**Product brief: adjustable hand exerciser**

**Who and why**
- Hand therapists and their patients, in clinics and at home after injury, surgery or stroke. They squeeze it in the fist to rebuild grip strength.
- Fixed-force grippers are too stiff in week one and too soft by week eight.

**Use**
- Serves either hand, up to 95 mm across the four fingers.
- All four fingers work through the same range. The span from the back of the palm grip to the front of the fingers runs from 95 mm open to 55 mm closed.
- The therapist can limit either the opening or the closing, in steps of 7 mm or less. Changing a limit takes no tool and a pull of 25 N at most. A limit must not slip during exercise.
- Resistance at full squeeze adjusts from 25 N or less up to 220 N, in steps of 25 N or less.
- One finger squeezing alone must not jam it.

**Strength and life**
- 100,000 squeezes at top resistance.
- No permanent damage if the user fits all the resistance supplied at once.

**Limits**
- 220 x 185 x 40 mm with everything fitted; 160 g.
- Sweat, soapy washing, 5 to 40 °C. No natural latex.

**Business**
- 50,000 a year.
- Factory cost US$3, packed.

**Maker**
- A plastics and home-health goods firm with a toolroom, moulding presses (including two-shot), ultrasonic welding, printing and assembly benches. It buys from wire formers, spring makers, metal pressers, turners, extruders, and rubber and foam converters.

The designer's answer:

**Four fingers, one stroke**

The brief asks for 40 mm of movement at every finger. The familiar answer is two handles on a hinge. Even if I use the full 220 mm, a 95 mm hand at the free end puts the little finger about 208 mm from the hinge and the index finger about 137 mm. When the little finger moves 40 mm, the index finger moves 26 mm. So the finger bar must slide straight.

I lay out a flat frame with a bar for the resistance at one end, two parallel rails, and a padded bar for the palm at the other end. A slider between the rails carries the finger bar. The hand needs 95 mm, and 115 mm between the inner faces of the slider's shoes leaves it room. That puts the rails on 133 mm centres. The finger bar and the grip slant to suit the hand, and the whole works the same from both faces, so turning it over suits the other hand.

Jamming sets the length of the shoes. An outer finger pulls up to about 40 mm off centre. The twist is taken by a couple over the shoe length L, and friction locks the slider when the offset reaches L/(2μ). With μ = 0.35 for ABS on ABS, 25 mm shoes would lock at 36 mm, just where the index finger pulls. Shoes 71 mm long lock at 101 mm, which is outside the rails. A lone outer finger still loses about two fifths of its pull to friction.

The rails are clear for 135.5 mm. Take off 71 mm of shoe and a 3 mm closing stop, and 61.5 mm of travel is left. In the middle of the hand the span runs from about 109 to 47 mm, a margin at both ends.

**Ten levels of pull for a few cents**

Steel extension springs would do the work. But I need about eight of them, they need protection from sweat, and their coils nip skin. At US$3 for the whole product, rubber bands win. Exerciser bands are a stock item in latex-free synthetic polyisoprene: 89 mm long when flat, 1.2 mm thick, and 6.4 mm (red) or 3.2 mm (yellow) wide.

Each band hooks on a peg, runs along the back, turns round the slider's band bar, returns along the front and hooks on the same peg. It therefore pulls with four strands, and the loop grows by four times the stroke: from 245 mm open to 490 mm closed, against 178 mm free. It never goes slack. I expect 45 N from a red band and 22 N from a yellow one when closed.

Four red and two yellow make about 222 N, which I take as the rating. The set holds four of each, so a careless user can reach 270 N, and I size for that. Nine pegs at 12.5 mm pitch give a middle peg for an odd band. The 4.7 mm notch under each peg's head takes both ends of a band, one on the other, with room for them to bunch.

**Where the load goes**

The bands pull the peg bar toward the palm, and the rails push back on the palm bar. At 270 N each rail carries 135 N as a column. The pocketed ABS section buckles at about 260 N even with hinged ends. Polypropylene is cheaper, but at 1400 MPa modulus it would buckle at about 165 N, and it does not take solvent cement. I choose ABS for frame, slider and palm bar.

The peg bar is an I-beam 16 mm deep and 15 mm thick. With 270 N at its middle, 270 × 133/4 over about 467 mm³ gives 19 MPa. The finger bar is a hollow round-nosed section 17.5 mm deep with 3.5 mm walls: 270 × 115/4 over about 350 mm³ gives 22 MPa. ABS yields at about 40 MPa.

The band bar has a solid web. Slots in it would save 0.4 g, but with all eight bands on and the red ones in the middle I estimate 36 MPa at a slot's end, and at 40 °C ABS yields at about 34 MPa. Without slots the section modulus is about 170 mm³ instead of 125, which brings the stress to 36 × 125/170 = 26 MPa.

**Getting the slider in and the foam on**

A frame moulded as a closed ring saves a joint, but then the slider has to be split and the foam slit. I make the palm bar separate. The slider's shoes are channels that open outward, away from each other, so the rails trap it with 0.3 mm of play a side. Their open sides also let the frame's outward-turned feet pass through at assembly.

The palm bar has a socket at each end, which is cemented on a tenon of the frame. Screws would add cost and gain little, since a squeeze presses these joints together.

For the grip I compare a soft second-shot moulding with foam tube. The tube needs no mould and gives a 6 mm cushion, so cost decides for a 105 mm length of closed-cell NBR/PVC, stretched over the bar.

**Limits that hold**

Threaded rails with nuts would adjust finely, but at 1.5 mm a turn, 40 mm takes 27 turns on each side. I use a snap-on clip on each rail instead. Its teeth enter pockets at 6.3 mm pitch, and tails on the teeth lie under the shoe, so a loaded clip cannot spring open. On the peg side the clips limit opening; turned round on the palm side, they limit closing. Acetal suits the repeated flexing.

The clip's loop is its spring. With a 1.7 mm wall, a tab pinched by its flats would need about 32 N, over the 25 N allowed. Stiffness goes with the cube of the wall, so 1.4 mm leaves the loop 56% of it. The jaws keep their 1.7 mm, and the pull comes to about 19 N.

Behind each clip that limits opening, a plain spacer fills the rail back to the peg bar's shoulder. It is a C-section with a 1.5 mm wall, and its 8.7 mm gap snaps over the rail's 9 mm. Each opening needs its own length, so the set holds seven pairs, from 10.3 to 48.1 mm in 6.3 mm steps, for spans from about 96 to 58 mm. One pair is fitted at a time.

**Moulds**

At 50,000 a year, injection moulds pay for four of the plastic pieces. The fifth, the spacer, is cut from an extruded ABS section.
- The frame parts in its middle plane with no side cores. The pockets and recesses come from both faces, with 1° of draft.
- The slider parts the same way, with a side core for each shoe and one for the hollow finger bar.
- The palm bar draws along the rails' direction, which forms its channel and sockets.
- The clip draws along the rail's axis.

**Assembly**

Thread the slider over the feet, band bar first. Work the foam on to the palm bar, then cement the bar to the frame. Nothing keys the palm bar, so the cementing nest must set which end goes to the index side. Check that the slider runs freely, snap on a pair of spacers and then the clips, and wind on two red and two yellow bands.

**Check against the brief**

- Span: met, about 109 to 47 mm against 95 to 55 mm, the same travel for every finger.
- Hand width: met for 95 mm, with 115 mm between shoes and 105 mm of foam. Either hand: met.
- Limits: met at 6.3 mm a step against 7 mm, for opening or closing. One pair of clips does not limit both at once.
- Limit holds: to be tested under load, with the 1.4 mm loop. The trapped tails are there to ensure it.
- Pull to change a limit: missed for opening with the bands on; otherwise to be tested. I estimate 12 N when the tab is held by its edges and 19 N if its flats are pinched. The spacers drawn should take about 10 N each, and the longest 20 N. But the slider must first be squeezed clear of the clips' tails, against about 96 N of bands as fitted and 160 N at the rating. Either the buyer agrees that the bands come off first, or the clip needs a release that works under load.
- Resistance: 22 to 222 N in 22 N steps by estimate; to be tested. The bands reach these figures only at full squeeze. At mid-stroke a red one gives about 34 N.
- One finger alone: no jam by calculation, with the friction noted above.
- All bands fitted: to be tested. I estimate 26 MPa in the band bar if the red bands sit in the middle. Notches that see 23 MPa at the rating would see 23 × 270/222 = 28 MPa. Both are below the 34 MPa at which ABS yields at 40 °C. Red bands still belong on the outer pegs.
- 100,000 squeezes: to be tested. At the rating, notches in the slider and palm bar reach an estimated 18 to 23 MPa, above the 12 to 15 MPa that ABS bears for a million cycles. With the clips as drawn, the load on the band bar swings only from about 160 to 222 N; with them off it swings wider. The finger bar and palm bar swing from nothing to 222 N each time the hand lets go. ABS's strength at 100,000 such cycles must be worked out, and notches that exceed it need larger radii or thicker walls. The life of the bands, stretched to 2.8 times their free length, is not shown and needs its own test. A heavy set should come off for storage.
- Size: met, 196 x 165 x 32 mm with clips, within 220 x 185 x 40 mm.
- Mass: about 123 g estimated with all eight bands and the spacers drawn; to be weighed against the 160 g.
- Sweat, latex: met by choice of material; there is no metal. Soapy washing: to be tested, since detergent can crack ABS under load; if it does, the grade must change. 5 to 40 °C: not shown; the slider must also be let fly at 5 °C, where the plastics are more brittle.
- Cost: not costed; pieces, assembly and packing must be priced against the US$3. Stock bands, cut foam tube, cemented joints and a frame mould without side cores serve it. The seven pairs of spacers add to it.

One weakness stays. There is no buffer, so a slider let fly from closed at the rating brings about 190 N × 0.036 m = 7 J to the clips. With nothing behind them, they can dent the pocket ribs, and a dented rib can let a limit slip. The spacers pass the hit on to the peg bar's shoulder, where the slider lands anyway with the clips off. They are cut 0.1 to 0.2 mm over length, within the 0.3 mm that a tooth has in its pocket, so that the clip meets the spacer before the rib. The clip's jaws still pass on the whole blow. Letting the slider fly with all eight bands on and the shortest spacers, a run of 49 mm, must prove that jaws and ribs bear it. If not, the shoes need a buffer.

**Open points**

Three of the tests above come first, and hold up release:
- the clips' pull and hold
- all eight bands fitted, at 40 °C
- the slider let fly against clips and spacers

Notch fatigue, the freeing of loaded clips and the cost must also be settled before release.

design.py (build123d, millimetres) builds the pieces and their assembly, and ends with product, the parts list, where each made piece names the folder of its shop programs. Its other words: bodies: what moves as one, the first standing still; joins: how the copies of a body hold; joints: a tree, each at 0 in the pose drawn; after: joints that move first; holds_by: the pair that keeps a setting, or hand, or load; flexible: thin and springy; stops: copies that meet at the end of a range; springs: their two ends; order: each copy with the way it comes from, and how far; show: about six seconds of the product at work; stands: false if it is held, hung or bolted down; comes_out: pulls right out; along: threaded on before the wire is fixed; bends: pressed aside as the other moves; in_place: wound, tied or threaded where it sits; yearly: how many are made in a year; spec: the ratings, loads, sizes and flows of such a product; aside: pushed off its place meanwhile.

FILE: design.py
"""Rubber-band hand exerciser. The pieces are drawn lying flat: x along the rails toward the palm, y toward the index finger."""
from math import asin, atan2, hypot, pi, radians, sqrt, tan

from build123d import *


DRAFT = 1
SLOPE = tan(radians(DRAFT))
WALL = 2.5
REACH = 30  # how far drafted cuts run on
THICK = 15  # peg bar and slider
EDGE_R = 0.6  # edges that bands and fingers touch

# Frame
RAIL_Y, RAIL_D, RAIL_FLAT = 66.5, 10, 4.5
BAR_W, BAR_END, SHOULDER_X = 16, 12, 24.5
BAR_R_OUT, BAR_R_IN = 21, 7.5
PEGS, PEG_PITCH, PEG_W, PEG_R, PEG_ROOT_R = 9, 12.5, 2.5, 0.5, 0.8
PEG_OUT, PEG_NOTCH, PEG_STEM, PEG_HEAD, PEG_CROWN = 7.5, 4.7, 4, 12, 0.6
POCKETS, POCKET_PITCH, POCKET_X = 22, 6.3, 22.2  # the row runs on under the shoes and on the back
POCKET_L, POCKET_W, POCKET_WEB = 4.8, 3.4, 2
PAD_X, FOOT_T, FOOT_H, FOOT_R, SEAM = 160, 3, 9.7, 1.5, 0.6
GUSSET_L, GUSSET_T = 7.5, 2
TENON_L, TENON_W, TENON_T, TENON_Y = 6, 7.6, 8.4, RAIL_Y + 1.2
TENON_CORE, TENON_LEAD = 4.2, 0.8
CEMENT = 0.1  # solvent cement round each tenon
SPRUE_X, SPRUE_D = BAR_W / 2, 3.5  # on the back of the peg bar's web

# Palm bar: x from its pads
PALM_W, PALM_R, PALM_WALL, PALM_Y, CHANNEL_Y, RIM_R = 16.5, 5, 3, 76, 60, 1.5
PALM_BACK = [(13.5, 75.5), (13, 60), (5.5, 49), (11, 31), (21, -40), (15, -75.5)]  # its run under the foam
PALM_BACK_R = [9, 15, 14, 40, 80, 8]
PALM_RIM = [(0, 58.5), (-9.5, 53), (-8.5, 25), (4, -54), (0, -58)]  # its run under the foam
PALM_RIM_R = [3.5, 10, 100, 6, 2.5]
KEEL_ENDS, KEEL_RAMP = [(-9, 40), (2, -44)], 45  # a third wall, down the middle of the channel

# Stop clip
CLIP_POCKET, JAW_W = 4, 2.5
CLIP_X = POCKET_X + CLIP_POCKET * POCKET_PITCH
CLIP_WALL, CLIP_BORE = 1.7, RAIL_D - 0.3  # the jaws grip the rail
TAB_WALL = 1.4  # the loop is the spring; at 1.7, a pinched tab would need 32 N
TAB_W, TAB_L, TAB_FROM, TAB_TOP, TAB_R = 6.5, 4.5, 5.7, 16, 3
JAW_GAP, LIP_GAP, LIP_Y, CLIP_PULL = 7, 9, 6, 14
TOOTH_H, TOOTH_W, TOOTH_RAMP, RAMP_R, TAIL_T = 2.3, 3.1, 51, 9, 0.5

# Spacer: fills the rail from the peg bar's shoulder to the clip. The set holds a pair for each clip pocket from 2 to 8;
# they are cut 0.1 to 0.2 over this length, so that the clip meets them before its pocket's rib
SPACER_L, SPACER_WALL, SPACER_BORE = CLIP_X - SHOULDER_X, 1.5, RAIL_D + 0.2
SPACER_GAP = 2 * RAIL_FLAT - 0.3  # snaps over the rail's flats

# Slider: x from the end that rests on the clips
SLIDER_X = CLIP_X + JAW_W
SHOE_L, SHOE_Y, SHOE_TOP, PLAY, MOUTH = 71, 65, 71.5, 0.3, 0.3
STOP_L, STOP_W, STOP_ROOT = 3, 5, 58.5  # a nub on the palm end of each shoe, the closing stop
FINGER_PATH = [(59, SHOE_Y), (49, 47), (50, 31), (62, -38), (60, -SHOE_Y)]  # centre of the round nose
FINGER_PATH_R, FINGER_FLAT, FINGER_EDGE_R = [22, 80, 100], 10, 1.2
FINGER_WALL, HOLLOW_END_R = 3.5, THICK / 2 + 0.1
WEB_L, WEB_T, FLANGE_T, FLANGE_R = 9, 4.5, 3.5, 2
SPINE_H, SPINE_T, SPINE_Y = 2.5, 3, 44  # a rib behind the flange
CORNER_R, ROOT_R = 2.5, 5.5  # finger bar and band bar meet the shoes on full radii
CORE_X, CORE_D, CORE_L = WEB_L + FLANGE_T / 2, 3, 10  # a hole in each shoe's floor cores out the band bar's root
OPENING, CLOSING = SLIDER_X - SHOULDER_X, PAD_X - SLIDER_X - SHOE_L - STOP_L

# Foam sleeve
FOAM_D, FOAM_L = 32, 105
FOAM_R = 0.6  # its ends are knife-cut, not buffed round
FOAM_BORE = 20  # as cut, 63 round; it stretches over a bar that is up to 67 round
FOAM_X, FOAM_Y, FOAM_SLANT = PAD_X + 5.5, -4.5, 8  # straight tube, without the bow of 1 that the bar gives it
FOAM_PLACE = Pos(FOAM_X, FOAM_Y) * Rot(Z=FOAM_SLANT) * Rot(X=90)

# Bands, as stretched; free, they are 89 x 6.4 x 1.2 and 89 x 3.2 x 1.2. The pegs' notches take two layers of either.
# A loop is 178 round when free, about 345 as fitted, 245 with the slider fully open and 490 closed, so it always pulls.
# A red band gives 32 N as fitted, 34 N at mid-stroke and its 10 lb (45 N) closed; a yellow one half of that. Red ones go on the outer pegs.
# Their ends twist and bunch round the pegs; here they lie flat
BAND_T, RED_W, YELLOW_W, STRAND_Y, LAYER_GAP = 0.9, 4.5, 2.5, 4.3, 0.1
RED_Y, YELLOW_Y = 4 * PEG_PITCH, PEG_PITCH
TURN_X = SLIDER_X + WEB_L + FLANGE_T + SPINE_H

HEIGHT = RAIL_Y + TAB_TOP  # of the centre line
FROM_LEFT = (Align.MIN, Align.CENTER)


def both_rails(x, y):
    return Locations((x, y), (x, -y))


def sides(piece):
    """The faces that stand upright."""
    return piece.faces().filter_by(lambda f: abs(f.normal_at().Z) < SLOPE / 10)


def peg_bar_outline(inset=0):
    with BuildSketch() as outline:
        with Locations((SHOULDER_X, 0)):
            RectangleRounded(2 * (SHOULDER_X - inset), 2 * (RAIL_Y - inset) + BAR_END, BAR_R_OUT - inset)
            RectangleRounded(2 * (SHOULDER_X - BAR_W + inset), 2 * (RAIL_Y + inset) - BAR_END, BAR_R_IN + inset, mode=Mode.SUBTRACT)
        split(bisect_by=Plane.YZ.offset(SHOULDER_X - inset), keep=Keep.BOTTOM)
    return outline.sketch


def make_frame():
    bar, recess = peg_bar_outline(), peg_bar_outline(WALL)
    with BuildPart() as frame:
        # Peg bar, curving round to a shoulder at each rail
        extrude(bar, THICK / 2)
        draft(sides(frame), Plane.XY, DRAFT)
        fillet(frame.edges().group_by(Axis.Z)[-1], EDGE_R)
        # Round rails with a flat on each face, ending in feet that turn outward
        with BuildPart() as rails:
            with BuildSketch(Plane.YZ.offset(SHOULDER_X - WALL / 2)):
                with Locations((RAIL_Y, 0)):
                    Circle(RAIL_D / 2)
                    Rectangle(2 * RAIL_D, RAIL_FLAT, align=(Align.CENTER, Align.MIN), mode=Mode.INTERSECT)
            extrude(amount=PAD_X - SHOULDER_X + WALL / 2)
            with Locations((PAD_X, RAIL_Y)):
                Box(FOOT_T, FOOT_H, RAIL_FLAT, align=(Align.MAX, Align.MIN, Align.MIN))
            draft(sides(rails), Plane.XY, DRAFT)
            fillet(rails.edges().group_by(Axis.Z)[-1].sort_by(Axis.Y)[-1], FOOT_R)
            chamfer(rails.faces().sort_by(Axis.X)[-1].edges().filter_by(lambda e: e.center().Z > SEAM), SEAM)
            mirror(about=Plane.XZ)
        # Gussets and tenons
        with BuildSketch():
            heel = PAD_X - FOOT_T + EDGE_R
            Polygon((heel - GUSSET_L, RAIL_Y + RAIL_D / 2 - EDGE_R), (heel, RAIL_Y), (heel, RAIL_Y + FOOT_H - SEAM / 2), align=None)
            mirror(about=Plane.XZ)
        extrude(amount=GUSSET_T / 2)
        with BuildSketch():
            with both_rails(PAD_X - FOOT_T / 2, TENON_Y):
                Rectangle(TENON_L + FOOT_T / 2, TENON_W, align=FROM_LEFT)
        extrude(amount=TENON_T / 2, taper=DRAFT)
        chamfer(frame.faces().group_by(Axis.X)[-1].edges().filter_by(lambda e: e.center().Z > TENON_LEAD), TENON_LEAD)
        # Pegs: a stem and a crowned T-head
        with BuildPart(mode=Mode.PRIVATE) as peg:
            with BuildSketch(Plane.XZ):
                Polygon((WALL / 2, 0), (WALL / 2, PEG_STEM / 2), (-PEG_NOTCH, PEG_STEM / 2), (-PEG_NOTCH - PEG_CROWN / 2, PEG_HEAD / 2),
                        (PEG_CROWN - PEG_OUT, PEG_HEAD / 2), (-PEG_OUT, 0), align=None)
                fillet(vertices().filter_by(lambda v: v.X < 0 < v.Y), EDGE_R)
            extrude(amount=PEG_W, both=True)
            with BuildSketch():
                Rectangle(3 * PEG_OUT, PEG_W)
            extrude(amount=THICK / 2, taper=DRAFT, mode=Mode.INTERSECT)
            fillet(peg.edges().filter_by(lambda e: e.center().X < 0 < e.center().Z and abs(e.center().Y) > PEG_R), PEG_R)
        with GridLocations(0, PEG_PITCH, 1, PEGS):
            add(peg.part)
        fillet(frame.edges(Select.NEW).filter_by(lambda e: e.center().Z > PEG_R), PEG_ROOT_R)
        mirror(about=Plane.XY)
        # Recesses leave the peg bar an I-beam
        with BuildPart(mode=Mode.SUBTRACT) as recesses:
            extrude(Pos(Z=WALL / 2) * recess, THICK / 2)
            draft(sides(recesses), Plane.XY.offset(THICK / 2), -DRAFT)
            fillet(recesses.edges().group_by(Axis.Z)[0], EDGE_R)
            mirror(about=Plane.XY)
        # Pockets for the clips' teeth; the first and the last are cut short
        with BuildSketch(Plane.XY.offset(-RAIL_FLAT)):
            with both_rails(POCKET_X, RAIL_Y), GridLocations(POCKET_PITCH, 0, POCKETS, 1, align=FROM_LEFT):
                Rectangle(POCKET_L, POCKET_W, align=FROM_LEFT)
            split(bisect_by=Plane.YZ.offset(SHOULDER_X))
            split(bisect_by=Plane.YZ.offset(PAD_X - FOOT_T), keep=Keep.BOTTOM)
        pockets = extrude(amount=RAIL_FLAT - POCKET_WEB / 2, taper=DRAFT, mode=Mode.SUBTRACT)
        mirror(pockets, Plane.XY, mode=Mode.SUBTRACT)
        # The tenons are cored from both faces
        with BuildSketch(Plane.XY.offset(-TENON_T / 2)):
            with both_rails(PAD_X + CEMENT, TENON_Y):
                Rectangle(TENON_CORE, TENON_W - 2 * POCKET_WEB, align=FROM_LEFT)
        cores = extrude(amount=(TENON_T - POCKET_WEB) / 2, taper=DRAFT, mode=Mode.SUBTRACT)
        mirror(cores, Plane.XY, mode=Mode.SUBTRACT)
        # The stub of the sprue, clipped level with the flanges, stands where bending stress is nil
        with BuildSketch():
            with Locations((SPRUE_X, 0)):
                Circle(SPRUE_D / 2)
        extrude(amount=-THICK / 2, taper=DRAFT)
    return frame.part


def palm_body(inset=0):
    """The palm bar's round-backed body, carried on past its rim; with an inset, the room inside it."""
    top, bottom = (-REACH, PALM_Y + REACH * SLOPE), (-REACH, -PALM_Y - REACH * SLOPE)
    with BuildPart() as half:
        with BuildSketch():
            with BuildLine():
                FilletPolyline(top, *PALM_BACK, bottom, radius=PALM_BACK_R)
                Line(bottom, top)
            make_face()
            offset(amount=-inset, kind=Kind.INTERSECTION)
        extrude(amount=PALM_W / 2 - inset, both=True)
        fillet(half.edges().group_by(Axis.Z)[-1].filter_by(lambda e: e.bounding_box().max.X > 0), PALM_R - inset)
    with BuildPart() as body:
        add(half.part.rotate(Axis.Y, DRAFT))
        split(bisect_by=Plane.XY)
        mirror(about=Plane.XY)
    return body.part


def before_palm_rim(reach):
    """All that lies on the open side of the palm bar's rim."""
    with BuildPart() as room:
        with BuildSketch():
            with BuildLine():
                FilletPolyline((0, reach), *PALM_RIM, (0, -reach), radius=PALM_RIM_R)
                Polyline((0, -reach), (-reach, -reach), (-reach, reach), (0, reach))
            make_face()
        extrude(amount=reach, both=True)
    return room.part


def make_palm_bar():
    body, inside, front = palm_body(), palm_body(PALM_WALL), before_palm_rim(2 * PALM_Y)
    with BuildPart() as hollow:
        # The channel
        with BuildSketch():
            Trapezoid(2 * (CHANNEL_Y + REACH * SLOPE), 2 * REACH, 90 - DRAFT, rotation=-90)
        extrude(amount=PALM_W, both=True)
        # The keel stiffens it and carries the foam across the open side; it runs out on a ramp at each end
        with BuildPart(mode=Mode.SUBTRACT):
            with BuildSketch(Plane.XZ):
                Trapezoid(PALM_WALL + REACH * SLOPE, 2 * REACH, 90 - DRAFT / 2, rotation=90)
            extrude(amount=PALM_Y, both=True)
            for end, ramp in zip(KEEL_ENDS, (-KEEL_RAMP, KEEL_RAMP)):
                split(bisect_by=Plane(end, z_dir=Vector(1, 0).rotate(Axis.Z, ramp)))
        # A socket for each tenon
        with BuildSketch(Plane.YZ):
            with Locations((TENON_Y, 0), (-TENON_Y, 0)):
                room = 2 * CEMENT + TENON_L * SLOPE
                Rectangle(TENON_W + room, TENON_T + room)
        extrude(amount=REACH, taper=DRAFT / 2)
        add(inside, mode=Mode.INTERSECT)
    with BuildPart() as palm:
        add(body)
        add(front, mode=Mode.SUBTRACT)
        fillet(palm.edges(Select.NEW), RIM_R)
        add(hollow.part, mode=Mode.SUBTRACT)
    return palm.part


def finger_body(inset=0, flat=FINGER_FLAT):
    """The finger bar's round-nosed body, or with an inset the drafted room inside it."""
    with BuildPart() as body:
        with BuildLine() as path:
            FilletPolyline(FINGER_PATH, radius=FINGER_PATH_R)
        nose = THICK / 2 - inset
        mouth = nose + (THICK * SLOPE if inset else 0)
        with BuildSketch(Plane(path.line @ 0, z_dir=path.line % 0, x_dir=(path.line % 0).rotate(Axis.Z, 90))):
            with BuildLine():
                ThreePointArc((0, nose), (-nose, 0), (0, -nose))
                Polyline((0, -nose), (flat, -mouth), (flat, mouth), (0, nose))
            make_face()
            fillet(vertices().group_by(Axis.X)[-1], FINGER_EDGE_R)
        sweep(path=path.line)
    return body.part


def shoe_channels():
    """The rails' room in the shoes, open outward, with a chamfered mouth toward the clips and a core hole in the floor."""
    bore = RAIL_D / 2 + PLAY
    with BuildPart() as channels:
        with BuildSketch(Plane.YZ) as section:
            with BuildLine():
                ThreePointArc((RAIL_Y, bore), (RAIL_Y - bore, 0), (RAIL_Y, -bore))
                Polyline((RAIL_Y, -bore), (RAIL_Y + REACH, -bore - REACH * SLOPE), (RAIL_Y + REACH, bore + REACH * SLOPE), (RAIL_Y, bore))
            make_face()
        extrude(amount=SHOE_L + STOP_L)
        extrude(offset(section.sketch, MOUTH, kind=Kind.INTERSECTION, mode=Mode.PRIVATE), 2 * MOUTH, dir=(1, 0, 0), taper=45)
        with BuildSketch(Plane.XZ.offset(-SHOE_Y)):
            with Locations((CORE_X, 0)):
                Circle(CORE_D / 2)
        extrude(amount=CORE_L, taper=DRAFT)
        mirror(about=Plane.XZ)
    return channels.part


def make_slider():
    finger, inside, channels = finger_body(), finger_body(FINGER_WALL, FINGER_FLAT + WALL), shoe_channels()
    back, corner = WEB_L + FLANGE_T, SHOE_Y - THICK / 2
    with BuildPart() as shoes:
        with BuildSketch(Plane.YZ):
            with BuildLine():
                ThreePointArc((SHOE_Y, THICK / 2), (corner, 0), (SHOE_Y, -THICK / 2))
                Polyline((SHOE_Y, -THICK / 2), (SHOE_TOP, -THICK / 2), (SHOE_TOP, THICK / 2), (SHOE_Y, THICK / 2))
            make_face()
            fillet(vertices().group_by(Axis.X)[-1], EDGE_R)
        extrude(amount=SHOE_L)
        with BuildSketch(Pos(SHOE_L, 0)):
            Polygon((0, STOP_ROOT), (STOP_L, CHANNEL_Y), (STOP_L, SHOE_Y), (0, SHOE_Y), align=None)
        extrude(amount=STOP_W / 2, both=True)
        mirror(about=Plane.XZ)
    with BuildPart() as slider:
        # Finger bar: its nose blends into the shoes, and it is hollow toward the palm
        add(finger)
        add(shoes.part)
        fillet(slider.edges(Select.NEW).filter_by(lambda e: e.center().X < FINGER_PATH[0][0] - CORNER_R), CORNER_R)
        with BuildPart(mode=Mode.SUBTRACT):
            add(inside)
            # The hollow's ends follow the shoes, with draft
            with both_rails(SHOE_L / 2 + WALL, SHOE_Y):
                Cone(HOLLOW_END_R + SHOE_L * SLOPE / 2, HOLLOW_END_R, SHOE_L, rotation=(0, 90, 0), mode=Mode.SUBTRACT)
        # Band bar: a solid web and the round-backed flange that the bands turn round
        with BuildPart():
            with BuildSketch(Plane.XZ):
                lean = THICK / 2 * SLOPE
                Polygon((0, 0), (back + lean, 0), (back, THICK / 2), (WEB_L + lean, THICK / 2), (WEB_L, WEB_T / 2), (0, WEB_T / 2), align=None)
                fillet(vertices().filter_by(lambda v: v.Y > 0 and v.X < back - FLANGE_R), EDGE_R)
                fillet(vertices().group_by(Axis.Y)[-1].sort_by(Axis.X)[-1], FLANGE_R)
                mirror(about=Plane.XZ)
            extrude(amount=SHOE_Y, both=True)
        # The spine runs out toward the shoes, and the flange's back sweeps into them
        with BuildPart():
            with BuildSketch():
                Polygon((back - EDGE_R, 0), (back + SPINE_H, 0), (back + SPINE_H, SPINE_Y), (back, corner), (back - EDGE_R, corner), align=None)
                mirror(about=Plane.XZ)
            extrude(amount=SPINE_T / 2, both=True)
            fillet(edges().filter_by(Plane.XY).filter_by(lambda e: e.center().X > back), EDGE_R)
        with BuildPart():
            with BuildSketch(Pos(back + ROOT_R, corner - ROOT_R)):
                Rectangle(ROOT_R + EDGE_R, ROOT_R + EDGE_R, align=(Align.MAX, Align.MIN))
                Circle(ROOT_R, mode=Mode.SUBTRACT)
            revolve(axis=Axis((0, SHOE_Y, 0), (1, 0, 0)))
            Box(2 * SHOE_L, 2 * SHOE_Y, THICK - 2 * FLANGE_R, mode=Mode.INTERSECT)
            mirror(about=Plane.XZ)
        add(channels, mode=Mode.SUBTRACT)
    return slider.part


def make_stop_clip():
    """Drawn about the rail's axis, z; the tab points along y."""
    bore, jaw, lip, tip = CLIP_BORE / 2, JAW_GAP / 2, LIP_GAP / 2, RAIL_FLAT - TOOTH_H
    throat, upward = -sqrt(bore**2 - jaw**2), (Align.CENTER, Align.MIN)
    with BuildPart() as clip:
        with BuildSketch():
            # One jaw with its flared lip, under half of the hairpin loop
            Circle(bore + CLIP_WALL)
            RectangleRounded(TAB_W, TAB_TOP, TAB_R, align=upward)
            Polygon((0, throat), (0, -LIP_Y), (lip + CLIP_WALL / 2, -LIP_Y), (jaw + CLIP_WALL, throat), align=None)
            Circle(bore, mode=Mode.SUBTRACT)
            RectangleRounded(TAB_W - 2 * TAB_WALL, TAB_TOP - TAB_WALL, TAB_R - TAB_WALL, align=upward, mode=Mode.SUBTRACT)
            Polygon((0, 0), (0, -TAB_TOP), (lip, -LIP_Y), (jaw, throat), align=None, mode=Mode.SUBTRACT)
            split(bisect_by=Plane.YZ)
            mirror(about=Plane.YZ)
            fillet(vertices().filter_by(lambda v: 0 < v.Y < TAB_FROM), EDGE_R)
        extrude(amount=TAB_L)
        draft(sides(clip), Plane.XY, DRAFT / 2)
        # The jaws are narrower than the tab, which overhangs the shoe
        with Locations((0, TAB_FROM, JAW_W)):
            Box(TAB_TOP, TAB_TOP, TAB_L, align=(Align.CENTER, Align.MAX, Align.MIN), mode=Mode.SUBTRACT)
        # A tooth in each jaw bears on a cross rib with its end. It rides out of the pocket on a ramp
        # that eases as the spring's force grows, so the pull stays near 12 N
        with BuildPart() as teeth:
            with BuildSketch():
                edge, run = TOOTH_W / 2, TOOTH_H / tan(radians(TOOTH_RAMP))
                with BuildLine():
                    Polyline((tip, edge - run), (tip, -edge), (RAIL_D, -edge), (RAIL_D, edge), (RAIL_FLAT, edge))
                    RadiusArc((tip, edge - run), (RAIL_FLAT, edge), RAMP_R)
                make_face()
            extrude(amount=TAB_L)
            draft(sides(teeth), Plane.XY, DRAFT / 2)
            mirror(about=Plane.YZ)
            # Its tail lies under the shoe, which keeps it in while the slider presses on the clip. The tail is a wedge:
            # the shoe rides up its back, and its underside leads the tooth into the pocket
            with BuildSketch(Plane.XZ):
                Polygon((tip / 2, 0), (RAIL_D / 2, 0), (RAIL_D / 2, JAW_W), (RAIL_FLAT, TAB_L), (RAIL_FLAT - TAIL_T, TAB_L), (tip, JAW_W), align=None)
            revolve(mode=Mode.INTERSECT)
    return clip.part


def make_spacer():
    """A plain C-section, drawn about the rail's axis, z, and open toward -y like the clip."""
    with BuildPart() as spacer:
        with BuildSketch():
            Circle(SPACER_BORE / 2 + SPACER_WALL)
            Circle(SPACER_BORE / 2, mode=Mode.SUBTRACT)
            Rectangle(SPACER_GAP, RAIL_D, align=(Align.CENTER, Align.MAX), mode=Mode.SUBTRACT)
        extrude(amount=SPACER_L)
    return spacer.part


def make_foam_sleeve():
    with BuildPart() as sleeve:
        Cylinder(FOAM_D / 2, FOAM_L)
        fillet(sleeve.edges().filter_by(GeomType.CIRCLE), FOAM_R)
        Hole(FOAM_BORE / 2)
    return sleeve.part

def band(width):
    """One endless loop, stretched along z: round its peg, along the back, round the band bar, along the front and over the same peg."""
    inner = STRAND_Y - width / 2
    hook = PEG_STEM / 2 - PEG_R - sqrt((inner - PEG_R) ** 2 - (PEG_W / 2 - PEG_R) ** 2)
    under, over, face = -BAND_T / 2, -1.5 * BAND_T - LAYER_GAP, (THICK + BAND_T) / 2
    bend, sweep_r = EDGE_R + BAND_T / 2, FLANGE_R + BAND_T / 2
    # The strand leaves the flange's round on the tangent that it shares with the spine's edge
    rise, run = SPINE_H + FLANGE_R - EDGE_R, (THICK - SPINE_T) / 2 - FLANGE_R + EDGE_R
    slant = atan2(rise, run) - asin((FLANGE_R - EDGE_R) / hypot(rise, run))
    flange = TURN_X - SPINE_H - FLANGE_R + sweep_r * tan(pi / 4 - slant / 2)
    spine, turn = SPINE_T / 2 - EDGE_R + bend * tan(slant / 2), TURN_X + BAND_T / 2
    with BuildPart() as loop:
        with BuildLine(Plane.XZ) as path:
            FilletPolyline((-hook, under), (face, under), (face, flange), (spine, turn), (-spine, turn), (-face, flange),
                           (-face, over), (hook, over), radius=[bend, sweep_r, bend, bend, sweep_r, 2 * bend])
        with BuildSketch(Plane.YZ.offset(-hook)):
            with Locations((STRAND_Y, under)):
                Rectangle(width, BAND_T)
        sweep(path=path.line)
        mirror(about=Plane.XZ)
        for z, way in ((under, 1), (over, -1)):
            with BuildSketch(Plane.YZ.offset(-way * hook)):
                with Locations((way * STRAND_Y, z)):
                    Rectangle(width, BAND_T)
            revolve(axis=Axis((-way * hook, 0, 0), (0, 0, 1)), revolution_arc=180)
    return loop.part


def make_red_band():
    return band(RED_W)


def make_yellow_band():
    return band(YELLOW_W)


if __name__ == "__main__":
    upright = Location((0, 0, HEIGHT), (90, 0, 0))
    clip, spacer, red, yellow = make_stop_clip(), make_spacer(), make_red_band(), make_yellow_band()
    on_rail = Location((CLIP_X, RAIL_Y, 0), (0, 90, 0))
    at_shoulder = Location((SHOULDER_X, RAIL_Y, 0), (0, 90, 0))
    assembly = Compound(children=[
        upright * make_frame(),  # Frame-1
        upright * Pos(SLIDER_X, 0) * make_slider(),  # Slider-1
        upright * Pos(PAD_X, 0) * make_palm_bar(),  # Palm bar-1
        upright * FOAM_PLACE * make_foam_sleeve(),  # Foam sleeve-1
        *[upright * Rot(X=turn) * on_rail * clip for turn in (0, 180)],  # Stop clip
        *[upright * Rot(X=turn) * at_shoulder * spacer for turn in (0, 180)],  # Spacer
        *[upright * Pos(0, y) * Rot(Y=90) * red for y in (RED_Y, -RED_Y)],  # Red band
        *[upright * Pos(0, y) * Rot(Y=90) * yellow for y in (YELLOW_Y, -YELLOW_Y)],  # Yellow band
    ])

BLUE = "#2a5fb0 plastic"
RATING = 222
FULL_SET, AT_REST = 270, 190  # newtons with all eight bands supplied, closed and on the clips; four are fitted
BANDS = {"Red band-1": RED_Y, "Red band-2": -RED_Y, "Yellow band-1": YELLOW_Y, "Yellow band-2": -YELLOW_Y}
product = {
    "name": "Rubber-band hand exerciser",
    "yearly": 50000,

    "pieces": {
        "Frame": {"folder": "frame", "material": "ABS", "finish": BLUE},
        "Slider": {"folder": "slider", "material": "ABS", "finish": BLUE},
        "Palm bar": {"folder": "palm_bar", "material": "ABS", "finish": BLUE},
        # The sleeve is closed-cell NBR/PVC
        "Foam sleeve": {"folder": "foam_sleeve", "material": "foam", "finish": "black foam"},
        "Stop clip": {"folder": "stop_clip", "material": "acetal (POM)", "finish": "black plastic", "flexible": True},
        # Cut from an extruded section
        "Spacer": {"folder": "spacer", "material": "ABS", "finish": "black plastic", "flexible": True},
        # The bands are of synthetic polyisoprene
        "Red band": {"bought": "rubber band for exercisers, 89 x 6.4 x 1.2, latex-free, 45 N", "material": "rubber", "finish": "#f2604c rubber", "grams": 1.4},
        "Yellow band": {"bought": "rubber band for exercisers, 89 x 3.2 x 1.2, latex-free, 22 N", "material": "rubber", "finish": "#f0dc3c rubber", "grams": 0.7},
    },
    "bodies": {"frame": ["Frame-1", "Palm bar-1", "Foam sleeve-1"], "slider": ["Slider-1"], "upper clip": ["Stop clip-1"], "lower clip": ["Stop clip-2"],
               "upper spacer": ["Spacer-1"], "lower spacer": ["Spacer-2"]},
    # The sleeve is stretched over the bar, and is drawn unstretched with a press fit
    "joins": [["Palm bar-1", "Frame-1", "glue"], ["Foam sleeve-1", "Palm bar-1", "press"]],
    "joints": [
        # With the clips on, the bands hold the slider against them at 0; with the clips and spacers off, it opens to the shoulders
        {"name": "squeeze", "type": "slide", "on": "frame", "moves": "slider", "at": [SLIDER_X, 0, HEIGHT], "axis": [1, 0, 0], "range": [-OPENING, CLOSING],
         "after": {"upper stop": CLIP_PULL, "lower stop": CLIP_PULL, "upper backing": CLIP_PULL, "lower backing": CLIP_PULL}},
        # A clip comes off once the slider is drawn clear of it. It goes back on at any free pocket, turned round
        # on the palm side to limit closing; these joints only take it off and on at one pocket
        *[{"name": f"{side} stop", "type": "slide", "on": "frame", "moves": f"{side} clip", "at": [CLIP_X, 0, HEIGHT + way * RAIL_Y], "axis": [0, 0, way],
           "range": [0, CLIP_PULL], "after": {"squeeze": POCKET_PITCH}, "comes_out": True, "holds_by": [copy, "Frame-1"]}
          for side, way, copy in (("upper", 1, "Stop clip-1"), ("lower", -1, "Stop clip-2"))],
        # The spacers come off the same way
        *[{"name": f"{side} backing", "type": "slide", "on": "frame", "moves": f"{side} spacer", "at": [SHOULDER_X, 0, HEIGHT + way * RAIL_Y], "axis": [0, 0, way],
           "range": [0, CLIP_PULL], "after": {"squeeze": POCKET_PITCH}, "comes_out": True, "holds_by": [copy, "Frame-1"]}
          for side, way, copy in (("upper", 1, "Spacer-1"), ("lower", -1, "Spacer-2"))],
    ],
    # The finger bar's rims dent the foam by under half of its wall; then the shoes' nubs land on the palm bar
    "stops": [{"joint": "squeeze", "at": -OPENING, "between": ["Slider-1", "Frame-1"]}, {"joint": "squeeze", "at": CLOSING, "between": ["Slider-1", "Palm bar-1"]}],
    "springs": [{"copy": copy, "from": ["frame", [0, 0, HEIGHT + y]], "to": ["slider", [TURN_X, 0, HEIGHT + y]]} for copy, y in BANDS.items()],
    # The rail spreads the clips' jaws, and the spacers as they snap on and off
    "bends": [["Stop clip-1", "Frame-1"], ["Stop clip-2", "Frame-1"], ["Spacer-1", "Frame-1"], ["Spacer-2", "Frame-1"]],
    "order": [
        {"put": ["Frame-1"]},
        {"put": ["Slider-1"], "from": [1, 0, 0], "travel": PAD_X - SLIDER_X + REACH},
        {"group": "grip", "steps": [{"put": ["Palm bar-1"]}, {"put": ["Foam sleeve-1"], "along": "Palm bar-1"}]},
        {"put": ["@grip"], "from": [1, 0, 0], "travel": REACH},
        {"put": ["Spacer-1"], "from": [0, 0, 1], "travel": CLIP_PULL},
        {"put": ["Spacer-2"], "from": [0, 0, -1], "travel": CLIP_PULL},
        {"put": ["Stop clip-1"], "from": [0, 0, 1], "travel": CLIP_PULL, "aside": {"Slider-1": [POCKET_PITCH, 0, 0]}},
        {"put": ["Stop clip-2"], "from": [0, 0, -1], "travel": CLIP_PULL, "aside": {"Slider-1": [POCKET_PITCH, 0, 0]}},
        {"put": list(BANDS), "in_place": "wound"},
    ],
    "show": [
        {"move": {"squeeze": CLOSING}, "seconds": 1},
        {"move": {"squeeze": 0}, "seconds": 0.8},
        {"move": {"squeeze": CLOSING}, "seconds": 1},
        {"move": {"upper stop": CLIP_PULL, "lower stop": CLIP_PULL, "upper backing": CLIP_PULL, "lower backing": CLIP_PULL}, "seconds": 0.5},
        {"move": {"squeeze": -OPENING}, "seconds": 1},
        {"move": {"squeeze": CLOSING}, "seconds": 1.2},
        {"move": {"upper stop": 0, "lower stop": 0, "upper backing": 0, "lower backing": 0}, "seconds": 0.5},
        {"move": {"squeeze": 0}, "seconds": 0.8},
    ],
    "stands": False,
    "spec": {
        "size": [196, 32, 165], "grams": 119,
        "work": [{"drive": "squeeze", "by": "hand", "out": "squeeze", "travel": 60, "newtons": RATING}],
        "loads": [{"joint": "squeeze", "newtons": FULL_SET},
                  {"on": "Slider-1", "newtons": FULL_SET, "way": [1, 0, 0], "at": [SLIDER_X + FINGER_PATH[2][0], 0, HEIGHT]},
                  {"on": "Palm bar-1", "newtons": FULL_SET, "way": [-1, 0, 0], "at": [FOAM_X + PALM_W / 2, 0, HEIGHT + FOAM_Y]},
                  {"on": "Stop clip-1", "newtons": AT_REST / 2, "way": [-1, 0, 0], "at": [SLIDER_X, 0, HEIGHT + RAIL_Y]}],
    },
}
